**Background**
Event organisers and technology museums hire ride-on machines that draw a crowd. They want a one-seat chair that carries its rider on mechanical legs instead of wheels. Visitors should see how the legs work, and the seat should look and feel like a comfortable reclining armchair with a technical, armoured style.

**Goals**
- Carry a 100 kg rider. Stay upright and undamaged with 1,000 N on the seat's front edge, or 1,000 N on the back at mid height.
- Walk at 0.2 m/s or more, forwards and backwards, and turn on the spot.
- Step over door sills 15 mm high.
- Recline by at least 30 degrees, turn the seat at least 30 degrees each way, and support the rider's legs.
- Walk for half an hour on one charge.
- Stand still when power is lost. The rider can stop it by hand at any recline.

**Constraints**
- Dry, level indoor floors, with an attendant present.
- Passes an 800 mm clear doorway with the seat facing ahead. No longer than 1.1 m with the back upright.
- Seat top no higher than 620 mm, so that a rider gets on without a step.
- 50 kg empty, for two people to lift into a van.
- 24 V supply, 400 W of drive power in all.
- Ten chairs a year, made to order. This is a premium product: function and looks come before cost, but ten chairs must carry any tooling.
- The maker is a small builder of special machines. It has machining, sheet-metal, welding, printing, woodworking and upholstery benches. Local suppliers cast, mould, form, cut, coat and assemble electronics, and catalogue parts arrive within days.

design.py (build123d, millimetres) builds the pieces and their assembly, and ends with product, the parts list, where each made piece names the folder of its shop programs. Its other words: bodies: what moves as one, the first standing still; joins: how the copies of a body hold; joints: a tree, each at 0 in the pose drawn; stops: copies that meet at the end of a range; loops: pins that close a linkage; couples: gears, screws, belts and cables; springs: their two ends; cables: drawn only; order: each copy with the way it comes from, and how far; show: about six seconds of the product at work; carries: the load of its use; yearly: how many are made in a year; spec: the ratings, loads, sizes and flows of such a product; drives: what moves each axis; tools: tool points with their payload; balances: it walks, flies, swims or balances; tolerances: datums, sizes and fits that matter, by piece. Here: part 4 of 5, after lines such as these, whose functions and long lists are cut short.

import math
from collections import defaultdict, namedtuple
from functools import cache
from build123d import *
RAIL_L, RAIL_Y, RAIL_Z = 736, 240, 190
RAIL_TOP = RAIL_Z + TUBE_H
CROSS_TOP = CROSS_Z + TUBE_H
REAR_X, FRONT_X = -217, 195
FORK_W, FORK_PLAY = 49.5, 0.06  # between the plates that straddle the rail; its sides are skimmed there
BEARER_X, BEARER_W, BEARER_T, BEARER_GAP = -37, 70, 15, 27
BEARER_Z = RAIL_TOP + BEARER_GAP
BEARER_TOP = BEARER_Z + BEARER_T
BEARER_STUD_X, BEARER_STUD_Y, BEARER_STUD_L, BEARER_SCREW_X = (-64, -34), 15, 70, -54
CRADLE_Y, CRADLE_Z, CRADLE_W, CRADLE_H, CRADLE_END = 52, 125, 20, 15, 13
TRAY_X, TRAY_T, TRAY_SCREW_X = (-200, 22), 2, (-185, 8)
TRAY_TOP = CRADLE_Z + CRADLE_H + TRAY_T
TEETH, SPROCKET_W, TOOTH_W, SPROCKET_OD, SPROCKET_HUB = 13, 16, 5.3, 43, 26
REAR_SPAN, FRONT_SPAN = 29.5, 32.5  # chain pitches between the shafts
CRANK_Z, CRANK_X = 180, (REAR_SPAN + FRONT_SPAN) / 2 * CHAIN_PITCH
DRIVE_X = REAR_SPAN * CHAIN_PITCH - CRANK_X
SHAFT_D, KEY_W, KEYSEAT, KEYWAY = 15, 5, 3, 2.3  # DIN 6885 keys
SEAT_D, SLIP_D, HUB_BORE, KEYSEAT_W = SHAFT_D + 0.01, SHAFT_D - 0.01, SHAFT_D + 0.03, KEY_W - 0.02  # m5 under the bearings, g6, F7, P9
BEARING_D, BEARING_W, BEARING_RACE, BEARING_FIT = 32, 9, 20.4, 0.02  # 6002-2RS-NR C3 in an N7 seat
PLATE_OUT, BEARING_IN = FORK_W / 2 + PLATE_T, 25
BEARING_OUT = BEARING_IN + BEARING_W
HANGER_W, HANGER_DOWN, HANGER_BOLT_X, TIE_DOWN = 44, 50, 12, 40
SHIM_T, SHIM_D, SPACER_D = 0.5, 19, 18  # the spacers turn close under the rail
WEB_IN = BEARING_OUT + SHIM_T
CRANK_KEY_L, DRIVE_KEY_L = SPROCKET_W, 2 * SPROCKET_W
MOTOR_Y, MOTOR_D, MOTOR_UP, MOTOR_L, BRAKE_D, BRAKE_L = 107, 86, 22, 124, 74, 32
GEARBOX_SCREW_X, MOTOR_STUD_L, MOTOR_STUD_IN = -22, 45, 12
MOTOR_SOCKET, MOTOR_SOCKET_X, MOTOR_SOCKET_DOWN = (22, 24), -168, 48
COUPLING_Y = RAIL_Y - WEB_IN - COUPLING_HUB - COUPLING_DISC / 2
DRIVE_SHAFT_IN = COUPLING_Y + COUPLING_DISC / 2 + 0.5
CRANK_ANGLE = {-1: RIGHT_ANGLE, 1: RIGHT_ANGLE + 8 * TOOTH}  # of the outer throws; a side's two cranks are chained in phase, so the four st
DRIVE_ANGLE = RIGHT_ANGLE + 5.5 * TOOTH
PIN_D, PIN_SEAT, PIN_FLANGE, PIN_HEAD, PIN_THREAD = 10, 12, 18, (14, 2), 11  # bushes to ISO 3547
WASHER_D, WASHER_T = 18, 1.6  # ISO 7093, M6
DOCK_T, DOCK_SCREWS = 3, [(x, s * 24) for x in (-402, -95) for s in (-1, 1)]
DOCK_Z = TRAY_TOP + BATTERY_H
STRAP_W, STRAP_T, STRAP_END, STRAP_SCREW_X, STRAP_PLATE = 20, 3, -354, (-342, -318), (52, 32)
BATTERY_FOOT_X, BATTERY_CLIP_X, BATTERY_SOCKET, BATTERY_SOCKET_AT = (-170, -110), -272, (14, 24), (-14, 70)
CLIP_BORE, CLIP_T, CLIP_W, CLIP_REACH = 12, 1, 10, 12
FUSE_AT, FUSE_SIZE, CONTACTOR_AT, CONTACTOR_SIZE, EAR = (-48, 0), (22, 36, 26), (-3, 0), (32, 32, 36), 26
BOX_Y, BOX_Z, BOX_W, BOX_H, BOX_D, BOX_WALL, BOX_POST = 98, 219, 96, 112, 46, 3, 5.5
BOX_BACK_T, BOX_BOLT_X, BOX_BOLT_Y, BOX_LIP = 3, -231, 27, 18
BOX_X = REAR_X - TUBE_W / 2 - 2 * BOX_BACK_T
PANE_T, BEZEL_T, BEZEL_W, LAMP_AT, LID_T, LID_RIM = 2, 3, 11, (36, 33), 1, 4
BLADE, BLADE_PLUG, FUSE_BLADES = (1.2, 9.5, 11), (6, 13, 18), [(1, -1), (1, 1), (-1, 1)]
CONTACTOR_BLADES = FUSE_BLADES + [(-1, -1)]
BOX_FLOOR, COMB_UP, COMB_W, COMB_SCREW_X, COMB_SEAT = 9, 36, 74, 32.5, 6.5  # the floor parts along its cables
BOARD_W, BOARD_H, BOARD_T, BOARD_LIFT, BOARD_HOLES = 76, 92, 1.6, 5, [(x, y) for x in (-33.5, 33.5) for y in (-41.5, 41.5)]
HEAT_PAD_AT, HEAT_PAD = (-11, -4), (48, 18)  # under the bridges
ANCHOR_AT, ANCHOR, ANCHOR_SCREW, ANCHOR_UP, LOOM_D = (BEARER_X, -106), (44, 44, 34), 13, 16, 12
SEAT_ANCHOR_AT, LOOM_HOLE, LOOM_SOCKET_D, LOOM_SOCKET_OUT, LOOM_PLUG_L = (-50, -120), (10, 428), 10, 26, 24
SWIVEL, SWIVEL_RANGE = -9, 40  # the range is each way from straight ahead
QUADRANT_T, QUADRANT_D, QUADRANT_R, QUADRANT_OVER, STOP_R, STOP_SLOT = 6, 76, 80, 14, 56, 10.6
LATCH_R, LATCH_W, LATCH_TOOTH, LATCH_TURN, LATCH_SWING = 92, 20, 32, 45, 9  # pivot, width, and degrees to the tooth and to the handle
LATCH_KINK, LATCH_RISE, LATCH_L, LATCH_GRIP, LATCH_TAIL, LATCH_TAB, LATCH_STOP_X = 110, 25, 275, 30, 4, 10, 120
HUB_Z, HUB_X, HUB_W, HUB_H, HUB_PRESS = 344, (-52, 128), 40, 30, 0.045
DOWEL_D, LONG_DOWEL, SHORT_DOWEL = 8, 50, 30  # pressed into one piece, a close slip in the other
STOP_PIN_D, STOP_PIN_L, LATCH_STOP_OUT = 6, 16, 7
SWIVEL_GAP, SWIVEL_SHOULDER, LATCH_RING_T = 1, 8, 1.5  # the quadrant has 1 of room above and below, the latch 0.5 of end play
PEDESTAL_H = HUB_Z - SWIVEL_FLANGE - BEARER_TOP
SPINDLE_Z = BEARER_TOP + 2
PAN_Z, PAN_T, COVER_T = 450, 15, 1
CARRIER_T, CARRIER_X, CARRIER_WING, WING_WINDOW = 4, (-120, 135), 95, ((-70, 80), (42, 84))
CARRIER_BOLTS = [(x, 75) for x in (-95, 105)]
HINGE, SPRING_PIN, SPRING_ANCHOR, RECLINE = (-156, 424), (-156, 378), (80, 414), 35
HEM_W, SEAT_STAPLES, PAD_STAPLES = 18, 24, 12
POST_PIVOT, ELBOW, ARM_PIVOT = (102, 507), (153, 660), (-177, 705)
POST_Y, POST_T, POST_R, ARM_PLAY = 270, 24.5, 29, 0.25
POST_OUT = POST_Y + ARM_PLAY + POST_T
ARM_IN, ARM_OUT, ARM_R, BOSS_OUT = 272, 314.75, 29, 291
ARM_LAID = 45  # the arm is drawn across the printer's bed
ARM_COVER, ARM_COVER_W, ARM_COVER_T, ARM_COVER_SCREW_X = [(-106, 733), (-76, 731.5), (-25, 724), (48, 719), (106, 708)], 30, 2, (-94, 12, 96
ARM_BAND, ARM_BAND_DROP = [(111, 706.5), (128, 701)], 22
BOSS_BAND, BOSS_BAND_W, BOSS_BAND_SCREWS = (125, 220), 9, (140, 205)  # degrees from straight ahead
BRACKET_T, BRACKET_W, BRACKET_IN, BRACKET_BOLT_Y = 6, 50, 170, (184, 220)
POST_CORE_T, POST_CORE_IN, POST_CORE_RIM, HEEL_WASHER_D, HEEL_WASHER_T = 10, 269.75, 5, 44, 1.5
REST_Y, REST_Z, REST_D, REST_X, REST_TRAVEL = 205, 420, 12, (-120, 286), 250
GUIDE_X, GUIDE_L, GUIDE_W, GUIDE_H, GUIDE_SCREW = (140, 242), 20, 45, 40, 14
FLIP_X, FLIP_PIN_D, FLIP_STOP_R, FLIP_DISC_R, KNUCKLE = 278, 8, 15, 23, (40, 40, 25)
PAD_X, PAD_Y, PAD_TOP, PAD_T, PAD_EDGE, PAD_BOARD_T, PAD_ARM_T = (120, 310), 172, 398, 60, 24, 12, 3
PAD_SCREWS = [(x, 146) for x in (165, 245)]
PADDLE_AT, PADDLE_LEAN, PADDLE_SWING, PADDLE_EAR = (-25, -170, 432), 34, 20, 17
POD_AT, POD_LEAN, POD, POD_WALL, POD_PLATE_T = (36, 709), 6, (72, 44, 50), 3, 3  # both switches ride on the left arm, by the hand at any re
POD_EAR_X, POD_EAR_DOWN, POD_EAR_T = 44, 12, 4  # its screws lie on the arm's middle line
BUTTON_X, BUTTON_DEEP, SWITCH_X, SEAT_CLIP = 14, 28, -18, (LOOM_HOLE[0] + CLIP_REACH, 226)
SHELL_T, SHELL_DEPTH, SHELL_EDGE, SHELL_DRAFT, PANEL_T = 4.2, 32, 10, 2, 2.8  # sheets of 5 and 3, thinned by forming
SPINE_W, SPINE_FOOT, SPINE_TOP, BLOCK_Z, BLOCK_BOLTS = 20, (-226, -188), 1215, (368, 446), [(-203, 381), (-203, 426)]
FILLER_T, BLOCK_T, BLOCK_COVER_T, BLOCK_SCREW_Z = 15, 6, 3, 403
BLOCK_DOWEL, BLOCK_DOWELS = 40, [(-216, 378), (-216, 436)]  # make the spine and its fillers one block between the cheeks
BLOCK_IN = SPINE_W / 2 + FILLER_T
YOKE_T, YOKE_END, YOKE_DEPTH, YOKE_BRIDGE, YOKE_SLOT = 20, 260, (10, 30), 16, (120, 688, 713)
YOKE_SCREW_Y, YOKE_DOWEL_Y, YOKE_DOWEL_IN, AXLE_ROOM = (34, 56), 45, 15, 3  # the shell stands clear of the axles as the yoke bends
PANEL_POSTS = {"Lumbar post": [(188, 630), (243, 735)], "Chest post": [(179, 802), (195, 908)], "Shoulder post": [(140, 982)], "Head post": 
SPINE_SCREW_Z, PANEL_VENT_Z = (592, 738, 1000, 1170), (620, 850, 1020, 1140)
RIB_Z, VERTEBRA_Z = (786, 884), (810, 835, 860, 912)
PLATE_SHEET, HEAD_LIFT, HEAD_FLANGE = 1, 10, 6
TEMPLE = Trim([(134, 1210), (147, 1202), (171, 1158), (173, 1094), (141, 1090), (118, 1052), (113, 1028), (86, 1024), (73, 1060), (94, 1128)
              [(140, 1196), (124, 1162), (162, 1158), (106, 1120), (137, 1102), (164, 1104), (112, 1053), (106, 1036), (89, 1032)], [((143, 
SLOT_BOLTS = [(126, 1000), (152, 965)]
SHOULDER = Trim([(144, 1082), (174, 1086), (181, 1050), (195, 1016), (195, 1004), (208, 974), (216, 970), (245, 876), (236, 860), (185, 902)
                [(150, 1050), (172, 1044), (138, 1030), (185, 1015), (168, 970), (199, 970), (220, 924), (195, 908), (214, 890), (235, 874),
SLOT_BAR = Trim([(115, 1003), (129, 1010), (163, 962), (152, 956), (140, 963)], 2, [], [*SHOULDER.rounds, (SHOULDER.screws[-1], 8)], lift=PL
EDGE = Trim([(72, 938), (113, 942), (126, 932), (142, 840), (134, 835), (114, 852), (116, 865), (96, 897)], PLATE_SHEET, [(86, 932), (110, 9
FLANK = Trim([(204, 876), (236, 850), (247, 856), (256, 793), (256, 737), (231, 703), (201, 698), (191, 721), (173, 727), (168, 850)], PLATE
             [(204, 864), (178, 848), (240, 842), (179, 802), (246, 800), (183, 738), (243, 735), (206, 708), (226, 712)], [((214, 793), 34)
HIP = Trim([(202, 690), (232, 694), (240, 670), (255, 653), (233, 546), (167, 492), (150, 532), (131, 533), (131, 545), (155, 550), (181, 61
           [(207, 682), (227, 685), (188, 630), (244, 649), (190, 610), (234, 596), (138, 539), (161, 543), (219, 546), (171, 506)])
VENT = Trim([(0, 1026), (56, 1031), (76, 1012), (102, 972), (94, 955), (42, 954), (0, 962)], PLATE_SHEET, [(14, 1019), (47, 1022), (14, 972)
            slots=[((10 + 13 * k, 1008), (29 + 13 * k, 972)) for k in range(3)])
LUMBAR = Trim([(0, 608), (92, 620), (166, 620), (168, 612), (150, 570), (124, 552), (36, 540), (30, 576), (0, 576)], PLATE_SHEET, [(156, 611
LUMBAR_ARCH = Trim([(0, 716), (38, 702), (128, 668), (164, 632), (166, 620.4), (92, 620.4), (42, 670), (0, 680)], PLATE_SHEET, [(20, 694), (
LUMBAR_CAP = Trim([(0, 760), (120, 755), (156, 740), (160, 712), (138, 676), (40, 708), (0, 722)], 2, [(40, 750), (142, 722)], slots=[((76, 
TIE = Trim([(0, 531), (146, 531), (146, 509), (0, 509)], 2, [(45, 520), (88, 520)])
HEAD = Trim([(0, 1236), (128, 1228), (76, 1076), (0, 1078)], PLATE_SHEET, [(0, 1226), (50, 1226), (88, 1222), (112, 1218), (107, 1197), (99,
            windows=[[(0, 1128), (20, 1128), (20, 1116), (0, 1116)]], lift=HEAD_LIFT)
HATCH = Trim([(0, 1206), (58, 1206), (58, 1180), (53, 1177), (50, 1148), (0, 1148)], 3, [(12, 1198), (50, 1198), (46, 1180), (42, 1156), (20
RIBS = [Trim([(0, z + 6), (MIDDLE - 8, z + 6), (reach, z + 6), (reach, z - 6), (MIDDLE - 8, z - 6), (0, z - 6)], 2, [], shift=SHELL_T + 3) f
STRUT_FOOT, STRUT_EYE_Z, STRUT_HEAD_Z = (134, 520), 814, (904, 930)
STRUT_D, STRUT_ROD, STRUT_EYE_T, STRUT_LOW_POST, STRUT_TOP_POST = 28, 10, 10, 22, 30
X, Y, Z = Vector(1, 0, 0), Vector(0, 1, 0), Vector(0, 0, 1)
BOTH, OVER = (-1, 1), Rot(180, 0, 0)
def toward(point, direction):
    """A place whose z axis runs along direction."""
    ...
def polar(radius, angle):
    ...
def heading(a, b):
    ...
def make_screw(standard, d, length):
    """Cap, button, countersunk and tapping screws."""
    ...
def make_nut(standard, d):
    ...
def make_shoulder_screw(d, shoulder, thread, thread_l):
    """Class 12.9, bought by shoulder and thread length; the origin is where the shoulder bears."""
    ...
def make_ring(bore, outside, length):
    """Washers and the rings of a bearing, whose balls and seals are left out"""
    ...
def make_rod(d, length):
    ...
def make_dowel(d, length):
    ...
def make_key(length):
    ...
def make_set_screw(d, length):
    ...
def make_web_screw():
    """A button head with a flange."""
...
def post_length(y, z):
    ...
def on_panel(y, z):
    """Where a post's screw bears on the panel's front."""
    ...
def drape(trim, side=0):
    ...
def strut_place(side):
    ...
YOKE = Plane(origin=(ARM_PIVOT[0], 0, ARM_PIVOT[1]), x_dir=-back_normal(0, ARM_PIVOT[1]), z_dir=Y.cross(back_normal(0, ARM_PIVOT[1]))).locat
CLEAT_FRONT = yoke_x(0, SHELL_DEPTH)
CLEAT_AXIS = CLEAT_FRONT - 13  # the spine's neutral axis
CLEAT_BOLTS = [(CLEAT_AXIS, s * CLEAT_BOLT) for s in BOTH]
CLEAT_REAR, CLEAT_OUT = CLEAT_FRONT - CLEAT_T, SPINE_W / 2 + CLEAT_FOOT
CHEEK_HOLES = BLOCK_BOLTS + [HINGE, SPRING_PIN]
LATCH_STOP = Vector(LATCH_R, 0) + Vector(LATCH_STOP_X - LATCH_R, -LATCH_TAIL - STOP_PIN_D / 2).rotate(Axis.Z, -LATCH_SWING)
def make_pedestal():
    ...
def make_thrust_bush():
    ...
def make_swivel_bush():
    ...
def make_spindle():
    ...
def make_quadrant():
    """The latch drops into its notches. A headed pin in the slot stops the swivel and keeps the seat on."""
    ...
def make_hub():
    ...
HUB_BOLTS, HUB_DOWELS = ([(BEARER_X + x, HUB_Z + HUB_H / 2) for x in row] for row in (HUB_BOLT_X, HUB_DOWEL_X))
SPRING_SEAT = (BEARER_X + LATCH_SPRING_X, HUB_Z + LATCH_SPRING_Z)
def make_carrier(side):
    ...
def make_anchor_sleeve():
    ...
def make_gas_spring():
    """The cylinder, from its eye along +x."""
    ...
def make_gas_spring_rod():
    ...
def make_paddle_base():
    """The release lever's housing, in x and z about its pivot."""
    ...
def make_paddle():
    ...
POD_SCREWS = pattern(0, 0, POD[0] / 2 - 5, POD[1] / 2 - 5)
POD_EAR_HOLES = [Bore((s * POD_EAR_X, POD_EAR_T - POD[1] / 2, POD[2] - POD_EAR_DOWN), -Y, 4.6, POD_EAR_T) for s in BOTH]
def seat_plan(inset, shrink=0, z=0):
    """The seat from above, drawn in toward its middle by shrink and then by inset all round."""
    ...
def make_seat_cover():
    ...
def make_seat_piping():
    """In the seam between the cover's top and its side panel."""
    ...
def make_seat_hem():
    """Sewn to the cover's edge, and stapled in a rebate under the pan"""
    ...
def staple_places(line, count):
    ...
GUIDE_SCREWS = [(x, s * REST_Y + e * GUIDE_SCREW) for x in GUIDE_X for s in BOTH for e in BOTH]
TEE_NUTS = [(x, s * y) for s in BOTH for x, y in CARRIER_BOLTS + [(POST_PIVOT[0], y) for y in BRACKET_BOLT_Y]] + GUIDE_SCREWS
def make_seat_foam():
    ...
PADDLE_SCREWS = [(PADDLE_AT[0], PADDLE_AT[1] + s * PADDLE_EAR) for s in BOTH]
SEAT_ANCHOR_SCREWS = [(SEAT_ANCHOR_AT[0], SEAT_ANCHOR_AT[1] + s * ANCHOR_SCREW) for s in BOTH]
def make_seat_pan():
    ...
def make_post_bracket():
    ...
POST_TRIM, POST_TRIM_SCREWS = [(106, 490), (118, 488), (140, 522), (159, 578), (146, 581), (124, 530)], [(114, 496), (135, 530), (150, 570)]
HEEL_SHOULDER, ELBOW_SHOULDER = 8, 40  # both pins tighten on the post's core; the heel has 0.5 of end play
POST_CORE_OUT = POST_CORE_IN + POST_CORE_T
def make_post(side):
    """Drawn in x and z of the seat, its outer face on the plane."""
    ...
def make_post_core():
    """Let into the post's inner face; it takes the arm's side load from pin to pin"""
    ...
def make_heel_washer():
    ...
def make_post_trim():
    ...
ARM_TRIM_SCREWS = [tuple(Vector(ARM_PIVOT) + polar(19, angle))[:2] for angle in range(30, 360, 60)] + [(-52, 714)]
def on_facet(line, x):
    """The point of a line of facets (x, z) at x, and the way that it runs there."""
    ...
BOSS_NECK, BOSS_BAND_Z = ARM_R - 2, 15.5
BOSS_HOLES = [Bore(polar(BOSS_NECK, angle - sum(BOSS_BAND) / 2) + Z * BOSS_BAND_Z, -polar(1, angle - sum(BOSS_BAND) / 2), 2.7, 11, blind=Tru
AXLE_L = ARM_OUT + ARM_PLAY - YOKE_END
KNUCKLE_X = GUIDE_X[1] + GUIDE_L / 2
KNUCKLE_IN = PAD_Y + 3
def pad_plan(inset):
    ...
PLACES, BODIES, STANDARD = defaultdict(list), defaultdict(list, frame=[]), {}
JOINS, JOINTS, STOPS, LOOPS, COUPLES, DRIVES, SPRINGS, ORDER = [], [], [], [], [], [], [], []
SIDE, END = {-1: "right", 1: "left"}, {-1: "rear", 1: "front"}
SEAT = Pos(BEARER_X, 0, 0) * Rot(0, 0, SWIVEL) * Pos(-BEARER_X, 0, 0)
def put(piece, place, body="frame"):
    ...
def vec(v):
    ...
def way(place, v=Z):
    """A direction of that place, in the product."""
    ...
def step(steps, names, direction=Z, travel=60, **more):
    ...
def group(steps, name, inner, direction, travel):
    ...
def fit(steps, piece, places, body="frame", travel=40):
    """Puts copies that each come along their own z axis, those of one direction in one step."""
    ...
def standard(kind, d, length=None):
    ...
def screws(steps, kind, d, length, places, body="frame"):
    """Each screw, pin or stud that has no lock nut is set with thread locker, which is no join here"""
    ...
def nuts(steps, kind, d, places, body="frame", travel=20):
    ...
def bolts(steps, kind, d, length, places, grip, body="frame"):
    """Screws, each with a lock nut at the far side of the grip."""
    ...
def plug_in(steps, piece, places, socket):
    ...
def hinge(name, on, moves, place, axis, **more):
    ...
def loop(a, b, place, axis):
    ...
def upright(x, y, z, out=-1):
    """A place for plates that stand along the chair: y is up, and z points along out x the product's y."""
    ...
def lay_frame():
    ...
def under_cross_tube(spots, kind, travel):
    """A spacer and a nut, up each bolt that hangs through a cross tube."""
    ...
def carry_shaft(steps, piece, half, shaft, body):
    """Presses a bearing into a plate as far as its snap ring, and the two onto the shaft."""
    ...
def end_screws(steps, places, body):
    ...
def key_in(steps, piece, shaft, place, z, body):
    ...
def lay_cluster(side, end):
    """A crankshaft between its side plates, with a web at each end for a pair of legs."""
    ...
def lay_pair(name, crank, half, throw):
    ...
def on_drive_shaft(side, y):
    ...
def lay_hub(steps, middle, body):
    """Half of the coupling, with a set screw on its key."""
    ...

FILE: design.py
def lay_drive(side):
    """The drive shaft with its two sprockets, both clusters and their chains."""
    drive, steps = f"{SIDE[side]} drive", []
    centre = upright(DRIVE_X, side * RAIL_Y, CRANK_Z)
    hinge(drive, "frame", drive, centre, Y)
    at_y = lambda y: on_drive_shaft(side, y)
    outward = Y * side
    step(steps, shaft := put("Drive shaft", at_y(DRIVE_SHAFT_IN), drive))
    key_in(steps, "Drive key", shaft, at_y(DRIVE_SHAFT_IN), DRIVE_KEYS[1][0], drive)
    wheels = {}
    for s in BOTH:
        wheels[s * side] = put("Sprocket", at_y(RAIL_Y + s * SPROCKET_W / 2), drive)
        step(steps, wheels[s * side], outward, 55)
    for s in BOTH:
        step(steps, put("Short spacer", at_y(RAIL_Y + s * SPROCKET_W) * (OVER if s < 0 else Location()), drive), outward * s, 40)
    step(steps, put("Hanger tie", centre * Pos(0, -TIE_DOWN, -FORK_W / 2)), -Z, 20)
    faces = {out: upright(DRIVE_X, side * RAIL_Y, CRANK_Z, out) for out in BOTH}
    for face in faces.values():
        carry_shaft(steps, "Hanger", face, shaft, drive)
    bolts(steps, "Cap screw", 5, 70, [faces[side] * Pos(0, -TIE_DOWN, PLATE_OUT)], 2 * PLATE_OUT)
    end_screws(steps, [at_y(RAIL_Y + BEARING_OUT)], drive)
    step(steps, put("Shim", at_y(RAIL_Y - WEB_IN), drive), -outward, 25)
    key_in(steps, "Crank key", shaft, at_y(DRIVE_SHAFT_IN), DRIVE_KEYS[0][0], drive)
    lay_hub(steps, at_y(COUPLING_Y), drive)
    step(steps, put("Coupling disc", at_y(COUPLING_Y), drive), -outward, 10)
    group(ORDER, drive + " shaft", steps, -Z, 90)
    bolts(ORDER, "Cap screw", 5, 70, [faces[side] * Pos(s * HANGER_BOLT_X, BOLT_UP, PLATE_OUT) for s in BOTH], 2 * PLATE_OUT)
    for end in BOTH:
        crank, sprocket, halves = lay_cluster(side, end)
        chain = put(f"{END[end].title()} chain", upright(DRIVE_X if end > 0 else -CRANK_X, side * RAIL_Y + end * SPROCKET_W / 2, CRANK_Z))
        ORDER.append({"put": [chain], "in_place": "threaded"})  # riveted shut, then tensioned in the side plates' slots; drawn as one piece
        COUPLES.append({"follows": crank, "drive": drive, "between": [sprocket, wheels[end]], "belt": chain})
        for out, (half, throw) in halves.items():
            lay_pair(f"{SIDE[side]} {END[end]} {'outer' if out == side else 'inner'}", crank, half, throw)


def lay_motor(side):
    """It is lifted to the bearer and slid into its coupling; one screw holds it at once, and four studs follow."""
    drive = f"{SIDE[side]} drive"
    steps, turned_on = [], Rot(0, 0, -90 * side)
    step(steps, unit := [put("Gearmotor", Pos(DRIVE_X, side * MOTOR_Y, CRANK_Z)), put("Gearmotor output", on_drive_shaft(side, MOTOR_Y) * turned_on, drive)])
    lay_hub(steps, on_drive_shaft(side, COUPLING_Y) * turned_on * OVER, drive)
    ORDER.extend([{"group": drive + " motor", "steps": steps}, {"put": [f"@{drive} motor"], "path": [vec(Y * side * -30), [0, 0, -120]]}])
    screws(ORDER, "Button screw", 6, 25, [Pos(*MOTOR_SCREW[side], BEARER_TOP)])
    fit(ORDER, "Motor stud", [Pos(x, y, BEARER_Z - MOTOR_STUD_IN + MOTOR_STUD_L) for x, y in MOTOR_STUDS[side]])
    nuts(ORDER, "Lock nut", 6, [Pos(x, y, BEARER_TOP) for x, y in MOTOR_STUDS[side]])
    plug_in(ORDER, "Motor plug", [Pos(DRIVE_X + MOTOR_SOCKET_X, side * MOTOR_Y, CRANK_Z + MOTOR_UP - MOTOR_SOCKET_DOWN) * OVER], unit[0])
    # 200 W at 3000 rpm through a 50:1 worm at 57%; the peak is the board's 15 A limit. A turn on the spot with the rider asks about 12 N m a side
    DRIVES.append({"joint": drive, "by": unit, "rated": 18, "peak": 26, "speed": 360, "brake": True})


def lay_bearer():
    studs, posts = ([(x, s * RAIL_Y + y) for s in BOTH for x, y in spots] for spots in (BEARER_STUDS, BEARER_POSTS))
    fit(ORDER, "Bearer stud", [Pos(x, y, RAIL_Z + KEEPER_UP + 1 + BEARER_STUD_L) for x, y in studs])
    step(ORDER, [put("Bearer spacer", Pos(x, y, RAIL_TOP)) for x, y in posts])
    step(ORDER, put("Bearer", Pos(0, 0, BEARER_Z)))
    nuts(ORDER, "Lock nut", 6, [Pos(x, y, BEARER_TOP) for x, y in studs])
    screws(ORDER, "Button screw", 6, 55, [Pos(BEARER_SCREW_X, s * RAIL_Y, BEARER_TOP) for s in BOTH])
    for side in BOTH:
        lay_motor(side)
    step(ORDER, anchor := put("Loom anchor", Pos(*ANCHOR_AT, BEARER_TOP)))
    mouth = toward((ANCHOR_AT[0] + LOOM_SOCKET_OUT, ANCHOR_AT[1], BEARER_TOP + ANCHOR_UP), X)
    socket, = fit(ORDER, "Loom socket", [mouth])
    JOINS.append([socket, anchor, "glue"])
    plug_in(ORDER, "Loom plug", [mouth], socket)
    screws(ORDER, "Cap screw", 4, 20, [Pos(x, y, BEARER_TOP + 8) for x, y in ANCHOR_SCREWS])


BOX = Plane(origin=(BOX_X, BOX_Y, BOX_Z), x_dir=-Y, z_dir=-X).location


def lay_cradle():
    step(ORDER, put("Battery strap", Pos(STRAP_FOLD, 0, CROSS_TOP)))
    screws(ORDER, "Button screw", 6, 40, [Pos(REAR_X, 0, CROSS_TOP + STRAP_T)])
    under_cross_tube([(REAR_X, 0)], "Lock nut", 10)
    rods = [(x, s * CRADLE_Y) for x in (REAR_X, FRONT_X) for s in BOTH]
    fit(ORDER, "Threaded rod", [Pos(x, y, CROSS_TOP + 10) for x, y in rods], travel=185)
    nuts(ORDER, "Lock nut", 6, [Pos(x, y, CROSS_TOP) for x, y in rods])
    under_cross_tube(rods, "Nut", 140)
    nuts(ORDER, "Nut", 6, [Pos(x, y, CRADLE_Z + CRADLE_H + 5.2) * OVER for x, y in rods], travel=40)
    steps = []
    step(steps, [put("Cradle bar", Pos(0, s * CRADLE_Y, CRADLE_Z)) for s in BOTH])
    step(steps, put("Tray", Pos(0, 0, TRAY_TOP - TRAY_T)))
    screws(steps, "Button screw", 4, 12, [Pos(x, y, TRAY_TOP) for x, y in TRAY_SCREWS])
    cases = [(put(name, Pos(*at, TRAY_TOP)), at, size, blades) for name, at, size, blades in (("Fuse", FUSE_AT, FUSE_SIZE, FUSE_BLADES), ("Contactor", CONTACTOR_AT, CONTACTOR_SIZE, CONTACTOR_BLADES))]
    step(steps, [case for case, *_ in cases])
    bolts(steps, "Button screw", 4, 12, [Pos(x, y, TRAY_TOP + 3) for x, y in EAR_SCREWS], 3 + TRAY_T)
    for case, at, size, blades in cases:
        plug_in(steps, "Blade plug", [Pos(*at, TRAY_TOP) * place for place in blade_places(size, blades)], case)
    step(steps, battery := put("Battery", Pos(0, 0, TRAY_TOP)))
    clips = [Pos(x, 0, TRAY_TOP - TRAY_T) * Rot(0, 180, 0) for x in BATTERY_FOOT_X] + [Pos(BATTERY_CLIP_X, 0, TRAY_TOP) * Rot(0, 0, -90) * OVER]
    fit(steps, "Cable clip", clips)
    screws(steps, "Button screw", 5, 10, [place * Pos(0, 0, CLIP_T) for place in clips])
    plug_in(steps, "Battery plug", [Pos(0, 0, TRAY_TOP) * BATTERY_OUTLET], battery)
    step(steps, put("Dock plate", Pos(0, 0, DOCK_Z)))
    screws(steps, "Button screw", 5, 10, [Pos(x, y, DOCK_Z + DOCK_T) for x, y in DOCK_SCREWS])
    group(ORDER, "cradle", steps, -Z, 150)
    nuts(ORDER, "Lock nut", 6, [Pos(x, y, CRADLE_Z) * OVER for x, y in rods])
    step(ORDER, put("Strap plate", Pos(0, 0, DOCK_Z + DOCK_T)), -Y, 70)
    screws(ORDER, "Button screw", 5, 16, [Pos(x, 0, DOCK_Z + DOCK_T + 2 * STRAP_T) for x in STRAP_SCREW_X])


def lay_box():
    steps, back = [], way(BOX)
    step(steps, put("Box back", BOX * Pos(0, 0, -BOX_BACK_T)))
    fit(steps, "Board spacer", [BOX * Pos(x, y, 0) for x, y in BOARD_HOLES])
    fit(steps, "Heat pad", [BOX * Pos(HEAT_PAD_AT)])
    step(steps, put("Board", BOX * Pos(0, 0, BOARD_LIFT)), back)
    screws(steps, "Cap screw", 3, 10, [BOX * Pos(x, y, BOARD_LIFT + BOARD_T) for x, y in BOARD_HOLES])
    step(steps, box := put("Control box", BOX), back)
    JOINS.append([*fit(steps, "Box lid", [BOX * Pos(0, BOX_H / 2, BOX_D) * Rot(-90, 0, 0)]), box, "glue"])
    step(steps, put("Cable comb", BOX), back)  # once the leads are plugged into the board; their other ends are plugged in later
    screws(steps, "Tapping screw", 3.5, 19, [BOX * Pos(x, y, COMB_UP + COMB_SEAT) for x, y in COMB_SCREWS])
    inner = []
    step(inner, pane := put("Box pane", BOX * Pos(0, 0, BOX_D)), back)
    step(inner, lamp := put("Lamp", BOX * Pos(*LAMP_AT, BOX_D - 1)), -back, 15)
    JOINS.append([lamp, pane, "glue"])
    group(steps, "pane with lamp", inner, back, 20)
    step(steps, put("Box bezel", BOX * Pos(0, 0, BOX_D + PANE_T)), back)
    screws(steps, "Cap screw", 3, 55, [BOX * Pos(x, y, BOX_D + PANE_T + BEZEL_T) for x, y in BOX_CORNERS])
    group(ORDER, "control box", steps, Z, 160)
    spots = [(BOX_BOLT_X, BOX_Y + s * BOX_BOLT_Y) for s in BOTH]
    screws(ORDER, "Button screw", 6, 40, [Pos(x, y, CROSS_TOP + BOX_BACK_T) for x, y in spots])
    under_cross_tube(spots, "Lock nut", 10)


def at_seat(x, y, z):
    return SEAT * Pos(x, y, z)


def side_view(y):
    """For pieces drawn in x and z of the seat: they stand from y toward the right."""
    return SEAT * upright(0, y, 0)


def across(point, y, out):
    """On a pivot (x, z) of the seat, with z pointing out."""
    return SEAT * toward((point[0], y, point[1]), Y * out)


SEAT_X, SEAT_Y = way(SEAT, X), way(SEAT, Y)


def lay_pedestal():
    foot, steps = Pos(BEARER_X, 0, BEARER_TOP), []
    step(steps, pedestal := put("Pedestal", foot))
    for piece, z, s in (("Thrust bush", PEDESTAL_H, 1), ("Swivel bush", 2, -1)):
        step(steps, bush_copy := put(piece, foot * Pos(0, 0, z)), Z * s, 25)
        JOINS.append([bush_copy, pedestal, "press"])
    step(steps, quadrant := put("Quadrant", foot * Pos(0, 0, PEDESTAL_H)))
    screws(steps, "Countersunk screw", 6, 16, [foot * Pos(x, y, PEDESTAL_H + QUADRANT_T) for x, y in PEDESTAL_BOLTS])
    group(ORDER, "pedestal", steps, Z, 30)
    screws(ORDER, "Cap screw", 6, 25, [foot * Pos(x, y, -BEARER_T) * OVER for x, y in PEDESTAL_BOLTS])
    return quadrant


POD_PLACE = at_seat(POD_AT[0], ARM_OUT + POD[1] / 2, POD_AT[1]) * Rot(0, POD_LEAN, 0) * Pos(0, 0, POD_EAR_DOWN - POD[2])


def lay_pod(arm):
    foot, steps = POD_PLACE, []
    below = lambda x, y: foot * Pos(x, y, -POD_PLATE_T) * OVER
    step(steps, pod := put("Switch pod", foot, arm))
    JOINS.append([*fit(steps, "Main switch", [foot * Pos(SWITCH_X, 0, POD[2]) * Rot(0, 0, 90)], arm), pod, "snap"])
    fit(steps, "Stop button", [foot * Pos(BUTTON_X, 0, POD[2])], arm)
    fit(steps, "Stop button nut", [foot * Pos(BUTTON_X, 0, POD[2] - POD_WALL) * OVER], arm, 50)
    step(steps, floor := put("Pod plate", foot * Pos(0, 0, -POD_PLATE_T), arm), -way(foot))
    JOINS.append([*fit(steps, "Grommet", [below(BUTTON_X, 0)], arm, 10), floor, "press"])
    screws(steps, "Tapping screw", 3.5, 19, [below(*p) for p in POD_SCREWS], arm)
    group(ORDER, "switch pod", steps, SEAT_Y, 40)
    screws(ORDER, "Tapping screw", 4.2, 19, [foot * toward(hole.at, Y) for hole in POD_EAR_HOLES], arm)


def lay_latch(steps, hub, quadrant):
    """The rider pushes the lever forward to free the swivel."""
    under_hub = at_seat(BEARER_X, 0, HUB_Z)
    step(steps, pin := put("Stop pin", under_hub * Pos(LATCH_STOP + Z * (STOP_PIN_L - LATCH_STOP_OUT)) * OVER, "seat"), -Z, 20)
    JOINS.append([pin, hub, "press"])
    wall, tab = (across(SPRING_SEAT, y, 1) for y in (-HUB_W / 2, LATCH_TAB))
    screws(steps, "Cap screw", 5, 6, [wall], "seat")  # a screw's head pilots each end of the spring
    spring, = fit(steps, "Latch spring", [wall], "seat")
    inner, underside = [], under_hub * Pos(0, 0, -SWIVEL_SHOULDER)
    step(inner, lever := put("Latch lever", underside, "swivel latch"))
    fit(inner, "Latch ring", [underside * Pos(LATCH_R, 0, QUADRANT_T)], "swivel latch")
    screws(inner, "Cap screw", 5, 6, [tab * OVER], "swivel latch")
    group(steps, "latch lever with spring seat", inner, SEAT_Y, 20)
    fit(steps, "Swivel pin", [pivot := under_hub * Pos(LATCH_R, 0, 0) * OVER], "seat", 20)
    hinge("swivel latch", "seat", "swivel latch", pivot, -Z, range=[0, LATCH_SWING])
    STOPS.extend({"joint": "swivel latch", "at": a, "between": [lever, copy]} for a, copy in ((0, quadrant), (LATCH_SWING, pin)))
    SPRINGS.append({"copy": spring, "from": ["seat", vec(wall.position)], "to": ["swivel latch", vec(tab.position)]})
    return lever


def staple(steps, places, body):
    step(steps, [put("Staple", place, body) for place in places], way(places[0]), 12)


def lay_seat(quadrant):
    steps, top = [], []
    step(top, pan := put("Seat pan", at_seat(0, 0, PAN_Z), "seat"))
    # The tee nuts are driven in and hold by their prongs; the cover's panels are drawn as one piece; the grommets spring in
    JOINS.extend([nut, pan, "press"] for nut in fit(top, "Tee nut", [at_seat(x, y, PAN_Z + PAN_T) for x, y in TEE_NUTS], "seat"))
    step(top, foam := put("Seat foam", SEAT, "seat"))
    step(top, cover := put("Seat cover", SEAT, "seat"), Z, 130)
    step(top, piping := put("Seat piping", SEAT, "seat"), Z, 40)
    step(top, hem := put("Seat hem", at_seat(0, 0, PAN_Z), "seat"), -Z, 20)
    JOINS.extend([[foam, pan, "glue"], [cover, foam, "glue"], [piping, cover, "sew"], [hem, cover, "sew"]])
    free = [p for p in staple_places(seat_plan(HEM_W - 6), SEAT_STAPLES) if abs(p.position.X - POST_PIVOT[0]) > BRACKET_W / 2 + 6]
    staple(top, [at_seat(0, 0, PAN_Z) * p for p in free], "seat")
    step(steps, hub := put("Hub", at_seat(BEARER_X, 0, HUB_Z), "seat"))
    step(steps, spindle := put("Spindle", Pos(BEARER_X, 0, SPINDLE_Z), "seat"), Z, 130)
    dowels = fit(steps, "Long dowel", [across(p, -LONG_DOWEL / 2, 1) for p in HUB_DOWELS], "seat", LONG_DOWEL)
    JOINS.extend([pin, hub, "press"] for pin in (spindle, *dowels))
    step(steps, carrier := put("Left carrier", side_view(HUB_W / 2 + CARRIER_T), "seat"), SEAT_Y)
    spring_place = side_view(0) * Pos(SPRING_ANCHOR) * Rot(0, 0, heading(Vector(SPRING_ANCHOR), Vector(SPRING_PIN)))
    step(steps, spring := [put("Gas spring", spring_place, "gas spring"), put("Gas spring rod", spring_place, "gas spring rod")], -SEAT_Y)
    step(steps, put("Anchor sleeve", across(SPRING_ANCHOR, HUB_W / 2, -1), "seat"), -SEAT_Y)
    step(steps, right_carrier := put("Right carrier", side_view(-HUB_W / 2), "seat"), -SEAT_Y)
    grommets = fit(steps, "Grommet", [across(LOOM_HOLE, s * (HUB_W / 2 + CARRIER_T), s) for s in BOTH], "seat", 10)
    JOINS.extend([grommet, wall, "press"] for grommet, wall in zip(grommets, (right_carrier, carrier)))
    bolts(steps, "Cap screw", 8, 60, [across(p, -HUB_W / 2 - CARRIER_T, -1) for p in HUB_BOLTS + [SPRING_ANCHOR]], HUB_W + 2 * CARRIER_T, "seat")
    group(steps, "cushion", top, Z, 40)
    screws(steps, "Cap screw", 6, 16, [at_seat(x, s * y, PAN_Z - CARRIER_T) * OVER for x, y in CARRIER_BOLTS for s in BOTH], "seat")
    for s in BOTH:
        lay_post(steps, s)
    screws(steps, "Button screw", 6, 20, [at_seat(POST_PIVOT[0], s * y, PAN_Z - BRACKET_T) * OVER for y in BRACKET_BOLT_Y for s in BOTH], "seat")
    lever = SEAT * upright(*PADDLE_AT)
    step(steps, paddle := [put("Paddle base", lever, "seat"), put("Paddle", lever, "paddle")], -Z)
    fit(steps, standard("Tapping screw", 4.2, 16), [at_seat(x, y, PAN_Z - 5) * OVER for x, y in PADDLE_SCREWS], "seat", 130)
    fit(steps, "Cable clip", [clip := at_seat(*SEAT_CLIP, PAN_Z) * Rot(0, 0, -90) * OVER], "seat")
    screws(steps, "Tapping screw", 4.2, 13, [clip * Pos(0, 0, CLIP_T)], "seat")
    step(steps, put("Loom anchor", at_seat(*SEAT_ANCHOR_AT, PAN_Z) * OVER, "seat"), -Z)
    fit(steps, standard("Tapping screw", 4.2, 19), [at_seat(x, y, PAN_Z - 8) * OVER for x, y in SEAT_ANCHOR_SCREWS], "seat", 60)
    guides = {x: [put("Rest guide", at_seat(x, s * REST_Y, PAN_Z - GUIDE_H), "seat") for s in BOTH] for x in GUIDE_X}
    plugs = [put("Brake plug", at_seat(x, s * REST_Y, PAN_Z), "seat") for x in GUIDE_X for s in BOTH]
    step(steps, plugs, -Z)
    step(steps, sum(guides.values(), []), -Z)
    screws(steps, "Button screw", 6, 50, [at_seat(x, y, PAN_Z - GUIDE_H) * OVER for x, y in GUIDE_SCREWS], "seat")
    lay_leg_rest(steps, guides, plugs[-1])
    latch = lay_latch(steps, hub, quadrant)
    group(ORDER, "seat", steps, Z, 120)
    keeper, = fit(ORDER, "Swivel pin", [at_seat(BEARER_X + STOP_R, 0, HUB_Z) * OVER], "seat", 25)
    ends = [s * SWIVEL_RANGE - SWIVEL for s in BOTH]
    hinge("swivel", "frame", "seat", Pos(BEARER_X, 0, HUB_Z), Z, range=ends, after={"swivel latch": LATCH_SWING}, holds_by=[latch, quadrant])
    STOPS.extend({"joint": "swivel", "at": angle, "between": [keeper, quadrant]} for angle in ends)
    # The paddle returns by its own spring, and its Bowden cable opens the gas spring's valve; neither is a joint here
    hinge("paddle", "seat", "paddle", lever, -SEAT_Y, range=[0, PADDLE_SWING], holds_by="hand")
    STOPS.extend({"joint": "paddle", "at": a, "between": paddle} for a in (0, PADDLE_SWING))
    hinge("gas spring swing", "seat", "gas spring", spring_place, SEAT_Y)
    JOINTS.append({"name": "gas spring", "type": "slide", "on": "gas spring", "moves": "gas spring rod", "at": vec(spring_place.position), "axis": vec(way(spring_place, X)), "holds_by": spring})
    return spring, carrier


def lay_leg_rest(outer, guides, plug):
    pad, steps = [], []
    under = at_seat(0, 0, PAD_TOP) * OVER
    step(pad, board := put("Pad board", under, "pad"))
    step(pad, foam := put("Pad foam", under, "pad"), -Z)
    step(pad, cover := put("Pad cover", under, "pad"), -Z, 70)
    step(pad, hem := put("Pad hem", under, "pad"), Z, 20)
    JOINS.extend([[foam, board, "glue"], [cover, foam, "glue"], [hem, cover, "sew"]])
    free = [p for p in staple_places(pad_plan(HEM_W - 6).wire(), PAD_STAPLES) if abs(p.position.X - sum(x for x, _ in PAD_SCREWS) / 2) > 60]
    staple(pad, [under * p for p in free], "pad")
    arms = {s: put(f"{SIDE[s].title()} pad arm", side_view(s * (KNUCKLE_IN - 0.5) + PAD_ARM_T * (s < 0)), "pad") for s in BOTH}
    step(pad, arms.values())
    screws(pad, "Tapping screw", 4.2, 13, [at_seat(x, s * y, PAD_TOP + PAD_ARM_T) for x, y in PAD_SCREWS for s in BOTH], "pad")
    steps += pad
    for s in BOTH:
        inner, place = [], at_seat(FLIP_X, s * KNUCKLE_IN, REST_Z) * (OVER if s < 0 else Location())
        step(inner, knuckle := put("Knuckle", place, "leg rest"))
        step(inner, pin := put("Stop pin", place * toward((-FLIP_STOP_R, STOP_PIN_L - 4, 0), -Y), "leg rest"), -SEAT_Y * s, 20)
        step(inner, rod := put("Rest rod", SEAT * toward((REST_X[0], s * REST_Y, REST_Z), X), "leg rest"), -SEAT_X, 40)
        screws(inner, "Button screw", 6, 16, [SEAT * toward((KNUCKLE_X + KNUCKLE[0], s * REST_Y, REST_Z), X)], "leg rest")
        JOINS.append([pin, knuckle, "press"])
        group(steps, rod + " with knuckle", inner, SEAT_Y * s, 20)
        fit(steps, "Flip pin", [across((FLIP_X, REST_Z), s * KNUCKLE_IN, -s)], "leg rest", 20)
    group(outer, "leg rest", steps, SEAT_X, 420)
    ends = [SEAT * toward((REST_X[0], s * REST_Y, REST_Z), -X) for s in BOTH]
    collars = fit(outer, "Rest stop", ends, "leg rest")
    screws(outer, "Button screw", 6, 16, [p * Pos(0, 0, 6) for p in ends], "leg rest")
    JOINTS.append({"name": "leg rest", "type": "slide", "on": "seat", "moves": "leg rest", "at": vec(at_seat(FLIP_X, 0, REST_Z).position), "axis": vec(SEAT_X), "range": [0, REST_TRAVEL], "holds_by": [plug, rod]})
    hinge("pad flip", "leg rest", "pad", at_seat(FLIP_X, 0, REST_Z), SEAT_Y, range=[0, 180], after={"leg rest": REST_TRAVEL}, holds_by="hand")
    STOPS.extend([{"joint": "leg rest", "at": 0, "between": [knuckle, guides[GUIDE_X[1]][1]]}, {"joint": "leg rest", "at": REST_TRAVEL, "between": [collars[1], guides[GUIDE_X[0]][1]]}])
    STOPS.extend({"joint": "pad flip", "at": a, "between": [arms[1], pin]} for a in (0, 180))

def lay_back(spring, carrier):
    steps, rear = [], -SEAT_X
    on = lambda y, z, lift=0, shift=0: SEAT * on_back(y, z, lift, shift)
    step(steps, spine := put("Spine", side_view(SPINE_W / 2), "back"))
    middle, inner = SEAT * YOKE, []
    JOINS.append([*fit(steps, "Long dowel", [middle * toward((CLEAT_AXIS, -LONG_DOWEL / 2, 0), Y)], "back", LONG_DOWEL), spine, "press"])
    JOINS.extend([pin, spine, "press"] for pin in fit(steps, "Block dowel", [across(p, -BLOCK_DOWEL / 2, 1) for p in BLOCK_DOWELS], "back", BLOCK_DOWEL))
    for s in BOTH:
        step(steps, put("Cleat", middle * Rot(90 - 90 * s, 0, 0) * Plane.YZ.offset(CLEAT_REAR).location, "back"), SEAT_Y * s, 30)
    bolts(steps, "Cap screw", 6, 60, [middle * toward((x, -CLEAT_OUT, z), -Y) for x, z in CLEAT_BOLTS], 2 * CLEAT_OUT, "back")
    step(inner, yoke := put("Yoke", middle * Pos(0, 0, -YOKE_T / 2), "back"))
    dowels = fit(inner, "Short dowel", [middle * toward((CLEAT_FRONT + YOKE_DOWEL_IN, s * YOKE_DOWEL_Y, 0), -X) for s in BOTH], "back")
    JOINS.extend([pin, yoke, "press"] for pin in dowels)
    group(steps, "yoke with dowels", inner, way(middle, X), 60)
    screws(steps, "Button screw", 6, 35, [middle * toward((CLEAT_REAR, s * y, 0), -X) for s in BOTH for y in YOKE_SCREW_Y], "back")
    for name, rib, z in zip(("Lower rib", "Upper rib"), RIBS, RIB_Z):
        step(steps, put(name, SEAT * drape(rib)[0], "back"), way(on(0, z)))
        screws(steps, "Button screw", 4, 10, [on(0, z, rib.t, rib.shift)], "back")
    seats = [SEAT * Plane(origin=beneath(0, z, 0, SHELL_T), x_dir=-Y, z_dir=back_normal(0, z)).location for z in VERTEBRA_Z]
    fit(steps, "Vertebra", seats, "back")
    screws(steps, "Button screw", 4, 18, [p * Pos(0, 0, 10) for p in seats], "back")
    step(steps, put("Back shell", SEAT, "back"), rear, 200)

    def clad(piece, trim, side=0, place=None):
        middle = [sum(v) / len(trim.outline) for v in zip(*trim.outline)]
        step(steps, put(piece, SEAT * (place or drape(trim, side)[0]), "back"), way(on(side * middle[0], middle[1])), 30)

    for side in BOTH:
        for name, trim in (("temple", TEMPLE), ("shoulder", SHOULDER), ("flank", FLANK)):
            clad(f"{SIDE[side].title()} {name} plate", trim, side)
        for piece, trim in (("Edge plate", EDGE), ("Slot bar", SLOT_BAR), ("Hip plate", HIP)):
            clad(piece, trim, side, drape(trim, side)[0] * (Pos(0, 0, trim.t) * OVER if side < 0 else Location()))
    for piece, trim in (("Vent plate", VENT), ("Lumbar plate", LUMBAR), ("Lumbar arch", LUMBAR_ARCH), ("Lumbar cap", LUMBAR_CAP), ("Tie strap", TIE)):
        clad(piece, trim)
    screws(steps, "Tapping screw", 3.5, 9.5, [on(y, z, trim.t) for trim in SCREWED_TRIMS[:-1] for y, z in both_sides(trim.screws) if (y, z) not in POST_SPOTS], "back")
    bolts(steps, "Cap screw", 4, 16, [on(*p, SLOT_BAR.lift + SLOT_BAR.t) for p in both_sides(SLOT_BOLTS)], SLOT_BAR.lift + SLOT_BAR.t + SHELL_T, "back")
    screws(steps, "Button screw", 5, 16, [on(0, z, t) for z, t in zip(SPINE_SCREW_Z, (LUMBAR.t, LUMBAR_CAP.t, VENT.t, 0))], "back")
    fit(steps, "Head spacer", [on(y, z) for y, z in both_sides(HEAD.screws)], "back")
    clad("Head plate", HEAD)
    screws(steps, "Tapping screw", 3.5, 19, [on(y, z, HEAD.lift + HEAD.t) for y, z in both_sides(HEAD.screws)], "back")
    clad("Hatch", HATCH)
    screws(steps, "Tapping screw", 3.5, 9.5, [on(y, z, HATCH.lift + HATCH.t) for y, z in both_sides(HATCH.screws)], "back")
    for side in BOTH:
        foot, eye, *head = [(side * y, z) for y, z in (STRUT_FOOT, (strut_y(STRUT_EYE_Z), STRUT_EYE_Z), *STRUT_POSTS[1:])]
        fit(steps, "Low post", [on(*foot, TIE.t)], "back")
        fit(steps, "Top post", [on(*p) for p in head], "back")
        inner, link = [], Plane(origin=back_point(*eye) + back_normal(*eye) * STRUT_TOP_POST, z_dir=back_normal(*eye), x_dir=(back_point(*head[0]) - back_point(*eye)).cross(back_normal(*eye)))
        step(inner, put("Strut", SEAT * strut_place(side), "back"))
        step(inner, put("Strut link", SEAT * link.location, "back"), way(on(*eye)))
        bolts(inner, "Button screw", 5, 20, [on(*eye, STRUT_TOP_POST + 3)], STRUT_EYE_T + 3, "back")
        group(steps, f"{SIDE[side]} strut", inner, way(on(*eye)), 40)
        for spots, lift in (([foot], TIE.t + STRUT_LOW_POST + STRUT_EYE_T), (head, STRUT_TOP_POST + 3)):
            bolts(steps, "Button screw", 5, 45, [on(*p, lift) for p in spots], lift + SHELL_T, "back")
    inner = []
    step(inner, panel := put("Back panel", SEAT, "back"))
    for name, spots in PANEL_POSTS.items():
        fit(inner, name, [on(*p, -SHELL_T - post_length(*p)) for p in both_sides(spots)], "back")
    screws(inner, "Tapping screw", 3.5, 13, [SEAT * on_panel(*p) for p in POST_SPOTS], "back")
    for name in ("Back", "Head"):
        pad = []
        step(pad, foam := put(f"{name} cushion", SEAT, "back"))
        step(pad, cover := put(f"{name} cover", SEAT, "back"), Z, 480)
        group(inner, foam + " covered", pad, SEAT_X, 200)
        JOINS.extend([[cover, panel, "glue"], [cover, foam, "glue"]])
    group(steps, "upholstered panel", inner, SEAT_X, 200)
    screws(steps, "Tapping screw", 3.5, 19, [on(*p, PLATE_SHEET) for p in POST_SPOTS], "back")
    for s in BOTH:
        step(steps, filler := put("Block filler", side_view(s * SPINE_W / 2 + FILLER_T * (s > 0)), "back"), SEAT_Y * s, 30)
    step(steps, put("Block cover", SEAT * Plane(origin=(SPINE_FOOT[0], 0, 0), x_dir=-Y, z_dir=-X).location, "back"), rear)
    screws(steps, "Cap screw", 6, 12, [SEAT * toward((SPINE_FOOT[0] - BLOCK_COVER_T, s * (SPINE_W + FILLER_T) / 2, BLOCK_SCREW_Z), -X) for s in BOTH], "back")
    group(ORDER, "back", steps, rear, 150)
    step(ORDER, sleeves := [put("Hinge sleeve", across(p, BLOCK_IN, -1), "back") for p in (HINGE, SPRING_PIN)], -SEAT_Y, 55)
    for s in BOTH:
        step(ORDER, put("Block cheek", side_view(s * BLOCK_IN + BLOCK_T * (s > 0)), "back"), SEAT_Y * s, 30)
    bolts(ORDER, "Button screw", 8, 75, [across(p, -BLOCK_IN - BLOCK_T, -1) for p in CHEEK_HOLES], 2 * (BLOCK_IN + BLOCK_T), "back")
    hinge("recline", "seat", "back", across(HINGE, 0, 1), -SEAT_Y, range=[0, RECLINE], holds_by=spring)
    STOPS.extend({"joint": "recline", "at": a, "between": [copy, carrier]} for a, copy in ((0, filler), (RECLINE, sleeves[1])))
    loop("back", "gas spring rod", across(SPRING_PIN, 0, 1), SEAT_Y)


def beside_seat(side, inner, t):
    return side_view(side * inner + t * (side > 0))


def facing_in(side, y):
    """For a right or left piece that is drawn with its outer face on the plane."""
    return side_view(side * y) * (OVER if side < 0 else Location())


POST_RUN = (Vector(POST_TRIM_SCREWS[-1]) - Vector(POST_TRIM_SCREWS[0])).normalized()
POST_CLIPS = [SEAT * Plane(origin=(x, POST_OUT + PLATE_SHEET, z), x_dir=(-POST_RUN.X, 0, -POST_RUN.Y), z_dir=Y).location for x, z in POST_TRIM_SCREWS[::2]]  # lead the switches' cable down the left post


def lay_post(outer, side):
    post, out, steps = f"{SIDE[side]} post", SEAT_Y * side, []
    step(steps, copy := put(post.capitalize(), facing_in(side, POST_OUT), post), out)
    step(steps, core := put("Post core", beside_seat(side, POST_CORE_IN, POST_CORE_T), post), -out)
    JOINS.append([core, copy, "glue"])
    fit(steps, "Heel washer", [across(POST_PIVOT, side * POST_CORE_IN, -side)], post)
    step(steps, put("Post trim", beside_seat(side, POST_OUT, PLATE_SHEET), post), out)
    heads = [across(p, side * (POST_OUT + PLATE_SHEET), side) for p in POST_TRIM_SCREWS]
    if side > 0:
        fit(steps, "Cable clip", POST_CLIPS, post)
        heads[::2] = [clip * Pos(0, 0, CLIP_T) for clip in POST_CLIPS]
    screws(steps, "Tapping screw", 3.5, 9.5, heads, post)
    step(steps, put("Post bracket", at_seat(POST_PIVOT[0], 0, PAN_Z - BRACKET_T) * Rot(0, 0, 90 - 90 * side), "seat"), -out)
    fit(steps, "Heel pin", [across(POST_PIVOT, side * POST_CORE_IN, -side)], post)
    group(outer, post, steps, out, 120)
    hinge(post, "seat", post, across(POST_PIVOT, side * POST_Y, side), SEAT_Y)


def lay_arm(side):
    post, arm, out, steps = f"{SIDE[side]} post", f"{SIDE[side]} arm", SEAT_Y * side, []
    axle, = fit(ORDER, "Arm axle", [across(ARM_PIVOT, side * YOKE_END, side)], "back")
    upward = lambda v: Vector(v.X, 0, v.Y)
    boss_place = SEAT * Plane(origin=(ARM_PIVOT[0], side * POST_Y, ARM_PIVOT[1]), x_dir=upward(polar(1, sum(BOSS_BAND) / 2)), z_dir=Y * side).location
    JOINS.append([*fit(ORDER, "Arm boss", [boss_place], "back", 50), axle, "press"])
    start = polar(1, (BOSS_BAND[0] - BOSS_BAND[1]) / 2)
    step(ORDER, put("Boss band", boss_place * Plane(origin=start * BOSS_NECK + Z * BOSS_BAND_Z, x_dir=Z.cross(start), z_dir=start).location, "back"), way(boss_place, X), 30)
    screws(ORDER, "Tapping screw", 3.5, 9.5, [boss_place * toward(hole.at - hole.along * PLATE_SHEET, -hole.along) for hole in BOSS_HOLES], "back")

    def on_top(line, x, y):
        point, along = on_facet(line, x)
        return SEAT * Plane(origin=upward(point) + Y * side * y, x_dir=upward(along), z_dir=upward(Z.cross(along))).location

    step(steps, copy := put(arm.capitalize(), facing_in(side, ARM_OUT) * Rot(0, 0, -side * ARM_LAID), arm), out)
    step(steps, put("Arm trim", beside_seat(side, ARM_OUT, PLATE_SHEET), arm), out)
    screws(steps, "Tapping screw", 3.5, 9.5, [across(p, side * (ARM_OUT + PLATE_SHEET), side) for p in ARM_TRIM_SCREWS], arm)
    middle = (ARM_IN + ARM_OUT) / 2
    step(steps, put("Arm cover", on_top(ARM_COVER, ARM_COVER[0][0], middle), arm))
    screws(steps, "Tapping screw", 3.5, 9.5, [on_top(ARM_COVER, x, middle) * Pos(0, 0, ARM_COVER_T) for x in ARM_COVER_SCREW_X], arm)
    JOINS.append([*fit(steps, "Arm band", [on_top(ARM_BAND, (ARM_BAND[0][0] + ARM_BAND[1][0]) / 2, ARM_OUT) * Rot(0, 0, 90 * side)], arm), copy, "glue"])
    group(ORDER, arm, steps, out, 50)
    JOINS.append([fit(ORDER, piece, [across(ELBOW, side * ARM_OUT, side)], arm)[0] for piece in ("Arm cap", "Cap ring")] + ["press"])
    fit(ORDER, "Elbow pin", [across(ELBOW, side * POST_CORE_OUT, side)], post, 55)
    axle_end = across(ARM_PIVOT, side * (YOKE_END + AXLE_L), side)
    fit(ORDER, "Washer M8", [axle_end], "back", 10)
    screws(ORDER, "Button screw", 8, 70, [axle_end * Pos(0, 0, 1.6)], "back")
    hinge(arm, "back", arm, across(ARM_PIVOT, side * POST_Y, side), SEAT_Y)
    loop(post, arm, across(ELBOW, side * POST_OUT, side), SEAT_Y)


lay_frame()
lay_drive(-1)
lay_drive(1)
lay_box()
lay_bearer()
QUADRANT = lay_pedestal()
lay_cradle()
lay_back(*lay_seat(QUADRANT))
lay_arm(-1)
lay_arm(1)
lay_pod("left arm")


def copies(name, piece):
    return [place * piece for place in PLACES[name]]


if __name__ == "__main__":
    assembly = Compound(children=[
        *copies("Rail", make_rail()),  # Rail
        *copies("Nut plate", make_nut_plate()),  # Nut plate
        *copies("Chain guide", make_chain_guide()),  # Chain guide
        *copies("Button screw M4x12", make_screw("ISO7380", 4, 12)),  # Button screw M4x12
        *copies("Chain keeper", make_chain_keeper()),  # Chain keeper
        *copies("Riser", make_riser()),  # Riser
        *copies("Rear cross tube", make_rear_cross_tube()),  # Rear cross tube
        *copies("Front cross tube", make_front_cross_tube()),  # Front cross tube
        *copies("Cap screw M5x100", make_screw("ISO4762", 5, 100)),  # Cap screw M5x100
        *copies("Lock nut M5", make_nut("ISO10511", 5)),  # Lock nut M5
        *copies("Drive shaft", make_drive_shaft()),  # Drive shaft
        *copies("Drive key", make_key(DRIVE_KEY_L)),  # Drive key
        *copies("Sprocket", make_sprocket()),  # Sprocket
        *copies("Short spacer", make_short_spacer()),  # Short spacer
        *copies("Hanger tie", make_hanger_tie()),  # Hanger tie
        *copies("Hanger", make_hanger()),  # Hanger
        *copies("Bearing outer ring", make_bearing_outer_ring()),  # Bearing outer ring
        *copies("Bearing inner ring", make_ring(SHAFT_D, BEARING_RACE, BEARING_W)),  # Bearing inner ring
        *copies("Cap screw M5x70", make_screw("ISO4762", 5, 70)),  # Cap screw M5x70
        *copies("Washer M6", make_ring(6.4, WASHER_D, WASHER_T)),  # Washer M6
        *copies("Button screw M6x10", make_screw("ISO7380", 6, 10)),  # Button screw M6x10
        *copies("Shim", make_ring(HUB_BORE, SHIM_D, SHIM_T)),  # Shim
        *copies("Crank key", make_key(CRANK_KEY_L)),  # Crank key
        *copies("Coupling hub", make_coupling_hub()),  # Coupling hub
        *copies("Set screw", make_set_screw(6, 12)),  # Set screw
        *copies("Coupling disc", make_coupling_disc()),  # Coupling disc
        *copies("Crankshaft", make_crankshaft()),  # Crankshaft
        *copies("Long spacer", make_long_spacer()),  # Long spacer
        *copies("Side plate", make_side_plate()),  # Side plate
        *copies("Standoff", make_standoff()),  # Standoff
        *copies("Short stud", make_pivot_stud(0)),  # Short stud
        *copies("Long stud", make_pivot_stud(1)),  # Long stud
        *copies("Nut M10", make_nut("ISO4032", 10)),  # Nut M10
        *copies("Crank web", make_crank_web()),  # Crank web
        *copies("Crank pin", make_crank_pin()),  # Crank pin
        *copies("Web screw", make_web_screw()),  # Web screw
        *copies("Button screw M6x70", make_screw("ISO7380", 6, 70)),  # Button screw M6x70
        *copies("Lock nut M6", make_nut("ISO10511", 6)),  # Lock nut M6
        *copies("Rear chain", make_chain(REAR_SPAN, CRANK_ANGLE[-1])),  # Rear chain
        *copies("Foot triangle", make_foot_triangle()),  # Foot triangle
        *copies("Pin bush", make_pin_bush()),  # Pin bush
        *copies("Foot spacer", make_foot_spacer()),  # Foot spacer
        *copies("Foot cheek", make_foot_cheek()),  # Foot cheek
        *copies("Roller core", make_roller_core()),  # Roller core
        *copies("Roller", make_roller()),  # Roller
        *copies("Cap screw M5x35", make_screw("ISO4762", 5, 35)),  # Cap screw M5x35
        *copies("Inner rocker", make_inner_rocker()),  # Inner rocker
        *copies("Pivot bush", make_pivot_bush()),  # Pivot bush
        *copies("Knee pin", make_leg_pin(2)),  # Knee pin
        *copies("Outer rocker", make_outer_rocker()),  # Outer rocker
        *copies("Leg pin", make_leg_pin(1)),  # Leg pin
        *copies("Upper triangle", make_upper_triangle()),  # Upper triangle
        *copies("Upper coupler", make_upper_coupler()),  # Upper coupler
        *copies("Lower coupler", make_lower_coupler()),  # Lower coupler
        *copies("Front chain", make_chain(FRONT_SPAN, DRIVE_ANGLE)),  # Front chain
        *copies("Box back", make_box_back()),  # Box back
        *copies("Board spacer", make_board_spacer()),  # Board spacer
        *copies("Heat pad", make_heat_pad()),  # Heat pad
        *copies("Board", make_board()),  # Board
        *copies("Cap screw M3x10", make_screw("ISO4762", 3, 10)),  # Cap screw M3x10
        *copies("Control box", make_control_box()),  # Control box
        *copies("Cable comb", make_cable_comb()),  # Cable comb
        *copies("Tapping screw 3.5x19", make_screw("TAPPING", 3.5, 19)),  # Tapping screw 3.5x19
        *copies("Box pane", make_box_pane()),  # Box pane
        *copies("Lamp", make_lamp()),  # Lamp
        *copies("Box lid", make_box_lid()),  # Box lid
        *copies("Box bezel", make_box_bezel()),  # Box bezel
        *copies("Cap screw M3x55", make_screw("ISO4762", 3, 55)),  # Cap screw M3x55
        *copies("Button screw M6x40", make_screw("ISO7380", 6, 40)),  # Button screw M6x40
        *copies("Tube spacer", make_tube_spacer()),  # Tube spacer
        *copies("Gearmotor", make_gearmotor()),  # Gearmotor
        *copies("Gearmotor output", make_gearmotor_output()),  # Gearmotor output
        *copies("Motor plug", make_plug(*MOTOR_SOCKET, 20)),  # Motor plug
        *copies("Bearer spacer", make_bearer_spacer()),  # Bearer spacer
        *copies("Bearer", make_bearer()),  # Bearer
        *copies("Bearer stud", make_rod(6, BEARER_STUD_L)),  # Bearer stud
        *copies("Button screw M6x55", make_screw("ISO7380", 6, 55)),  # Button screw M6x55
        *copies("Button screw M6x25", make_screw("ISO7380", 6, 25)),  # Button screw M6x25
        *copies("Motor stud", make_set_screw(6, MOTOR_STUD_L)),  # Motor stud
        *copies("Cap screw M6x25", make_screw("ISO4762", 6, 25)),  # Cap screw M6x25
        *copies("Loom anchor", make_loom_anchor()),  # Loom anchor
        *copies("Loom socket", make_loom_socket()),  # Loom socket
        *copies("Loom plug", make_loom_plug()),  # Loom plug
        *copies("Cap screw M4x20", make_screw("ISO4762", 4, 20)),  # Cap screw M4x20
        *copies("Pedestal", make_pedestal()),  # Pedestal
        *copies("Thrust bush", make_thrust_bush()),  # Thrust bush
        *copies("Swivel bush", make_swivel_bush()),  # Swivel bush
        *copies("Quadrant", make_quadrant()),  # Quadrant
        *copies("Countersunk screw M6x16", make_screw("ISO10642", 6, 16)),  # Countersunk screw M6x16
        *copies("Battery strap", make_battery_strap()),  # Battery strap
        *copies("Threaded rod", make_rod(6, 175)),  # Threaded rod
        *copies("Nut M6", make_nut("ISO4032", 6)),  # Nut M6
        *copies("Cradle bar", make_cradle_bar()),  # Cradle bar
        *copies("Tray", make_tray()),  # Tray
        *copies("Fuse", make_fuse()),  # Fuse
        *copies("Contactor", make_contactor()),  # Contactor
        *copies("Lock nut M4", make_nut("ISO10511", 4)),  # Lock nut M4
        *copies("Blade plug", make_blade_plug()),  # Blade plug
        *copies("Battery", make_battery()),  # Battery
        *copies("Cable clip", make_cable_clip()),  # Cable clip
        *copies("Button screw M5x10", make_screw("ISO7380", 5, 10)),  # Button screw M5x10
        *copies("Battery plug", make_plug(*BATTERY_SOCKET, 16)),  # Battery plug
        *copies("Dock plate", make_dock_plate()),  # Dock plate
        *copies("Strap plate", make_strap_plate()),  # Strap plate
        *copies("Button screw M5x16", make_screw("ISO7380", 5, 16)),  # Button screw M5x16
        *copies("Seat pan", make_seat_pan()),  # Seat pan
        *copies("Tee nut", make_tee_nut()),  # Tee nut
        *copies("Seat foam", make_seat_foam()),  # Seat foam
        *copies("Seat cover", make_seat_cover()),  # Seat cover
        *copies("Seat piping", make_seat_piping()),  # Seat piping
        *copies("Seat hem", make_seat_hem()),  # Seat hem
        *copies("Staple", make_staple()),  # Staple
        *copies("Hub", make_hub()),  # Hub
        *copies("Spindle", make_spindle()),  # Spindle
        *copies("Long dowel", make_dowel(DOWEL_D, LONG_DOWEL)),  # Long dowel
        *copies("Left carrier", make_carrier(1)),  # Left carrier
        *copies("Gas spring", make_gas_spring()),  # Gas spring
        *copies("Gas spring rod", make_gas_spring_rod()),  # Gas spring rod
        *copies("Anchor sleeve", make_anchor_sleeve()),  # Anchor sleeve
        *copies("Right carrier", make_carrier(-1)),  # Right carrier
        *copies("Grommet", make_grommet()),  # Grommet
        *copies("Cap screw M8x60", make_screw("ISO4762", 8, 60)),  # Cap screw M8x60
        *copies("Lock nut M8", make_nut("ISO10511", 8)),  # Lock nut M8
        *copies("Cap screw M6x16", make_screw("ISO4762", 6, 16)),  # Cap screw M6x16
        *copies("Right post", make_post(-1)),  # Right post
        *copies("Post core", make_post_core()),  # Post core
        *copies("Heel washer", make_heel_washer()),  # Heel washer
        *copies("Post trim", make_post_trim()),  # Post trim
        *copies("Tapping screw 3.5x9.5", make_screw("TAPPING", 3.5, 9.5)),  # Tapping screw 3.5x9.5
        *copies("Post bracket", make_post_bracket()),  # Post bracket
        *copies("Heel pin", make_shoulder_screw(PIN_D, HEEL_SHOULDER, 8, 9)),  # Heel pin
        *copies("Left post", make_post(1)),  # Left post
        *copies("Button screw M6x20", make_screw("ISO7380", 6, 20)),  # Button screw M6x20
        *copies("Paddle base", make_paddle_base()),  # Paddle base
        *copies("Paddle", make_paddle()),  # Paddle
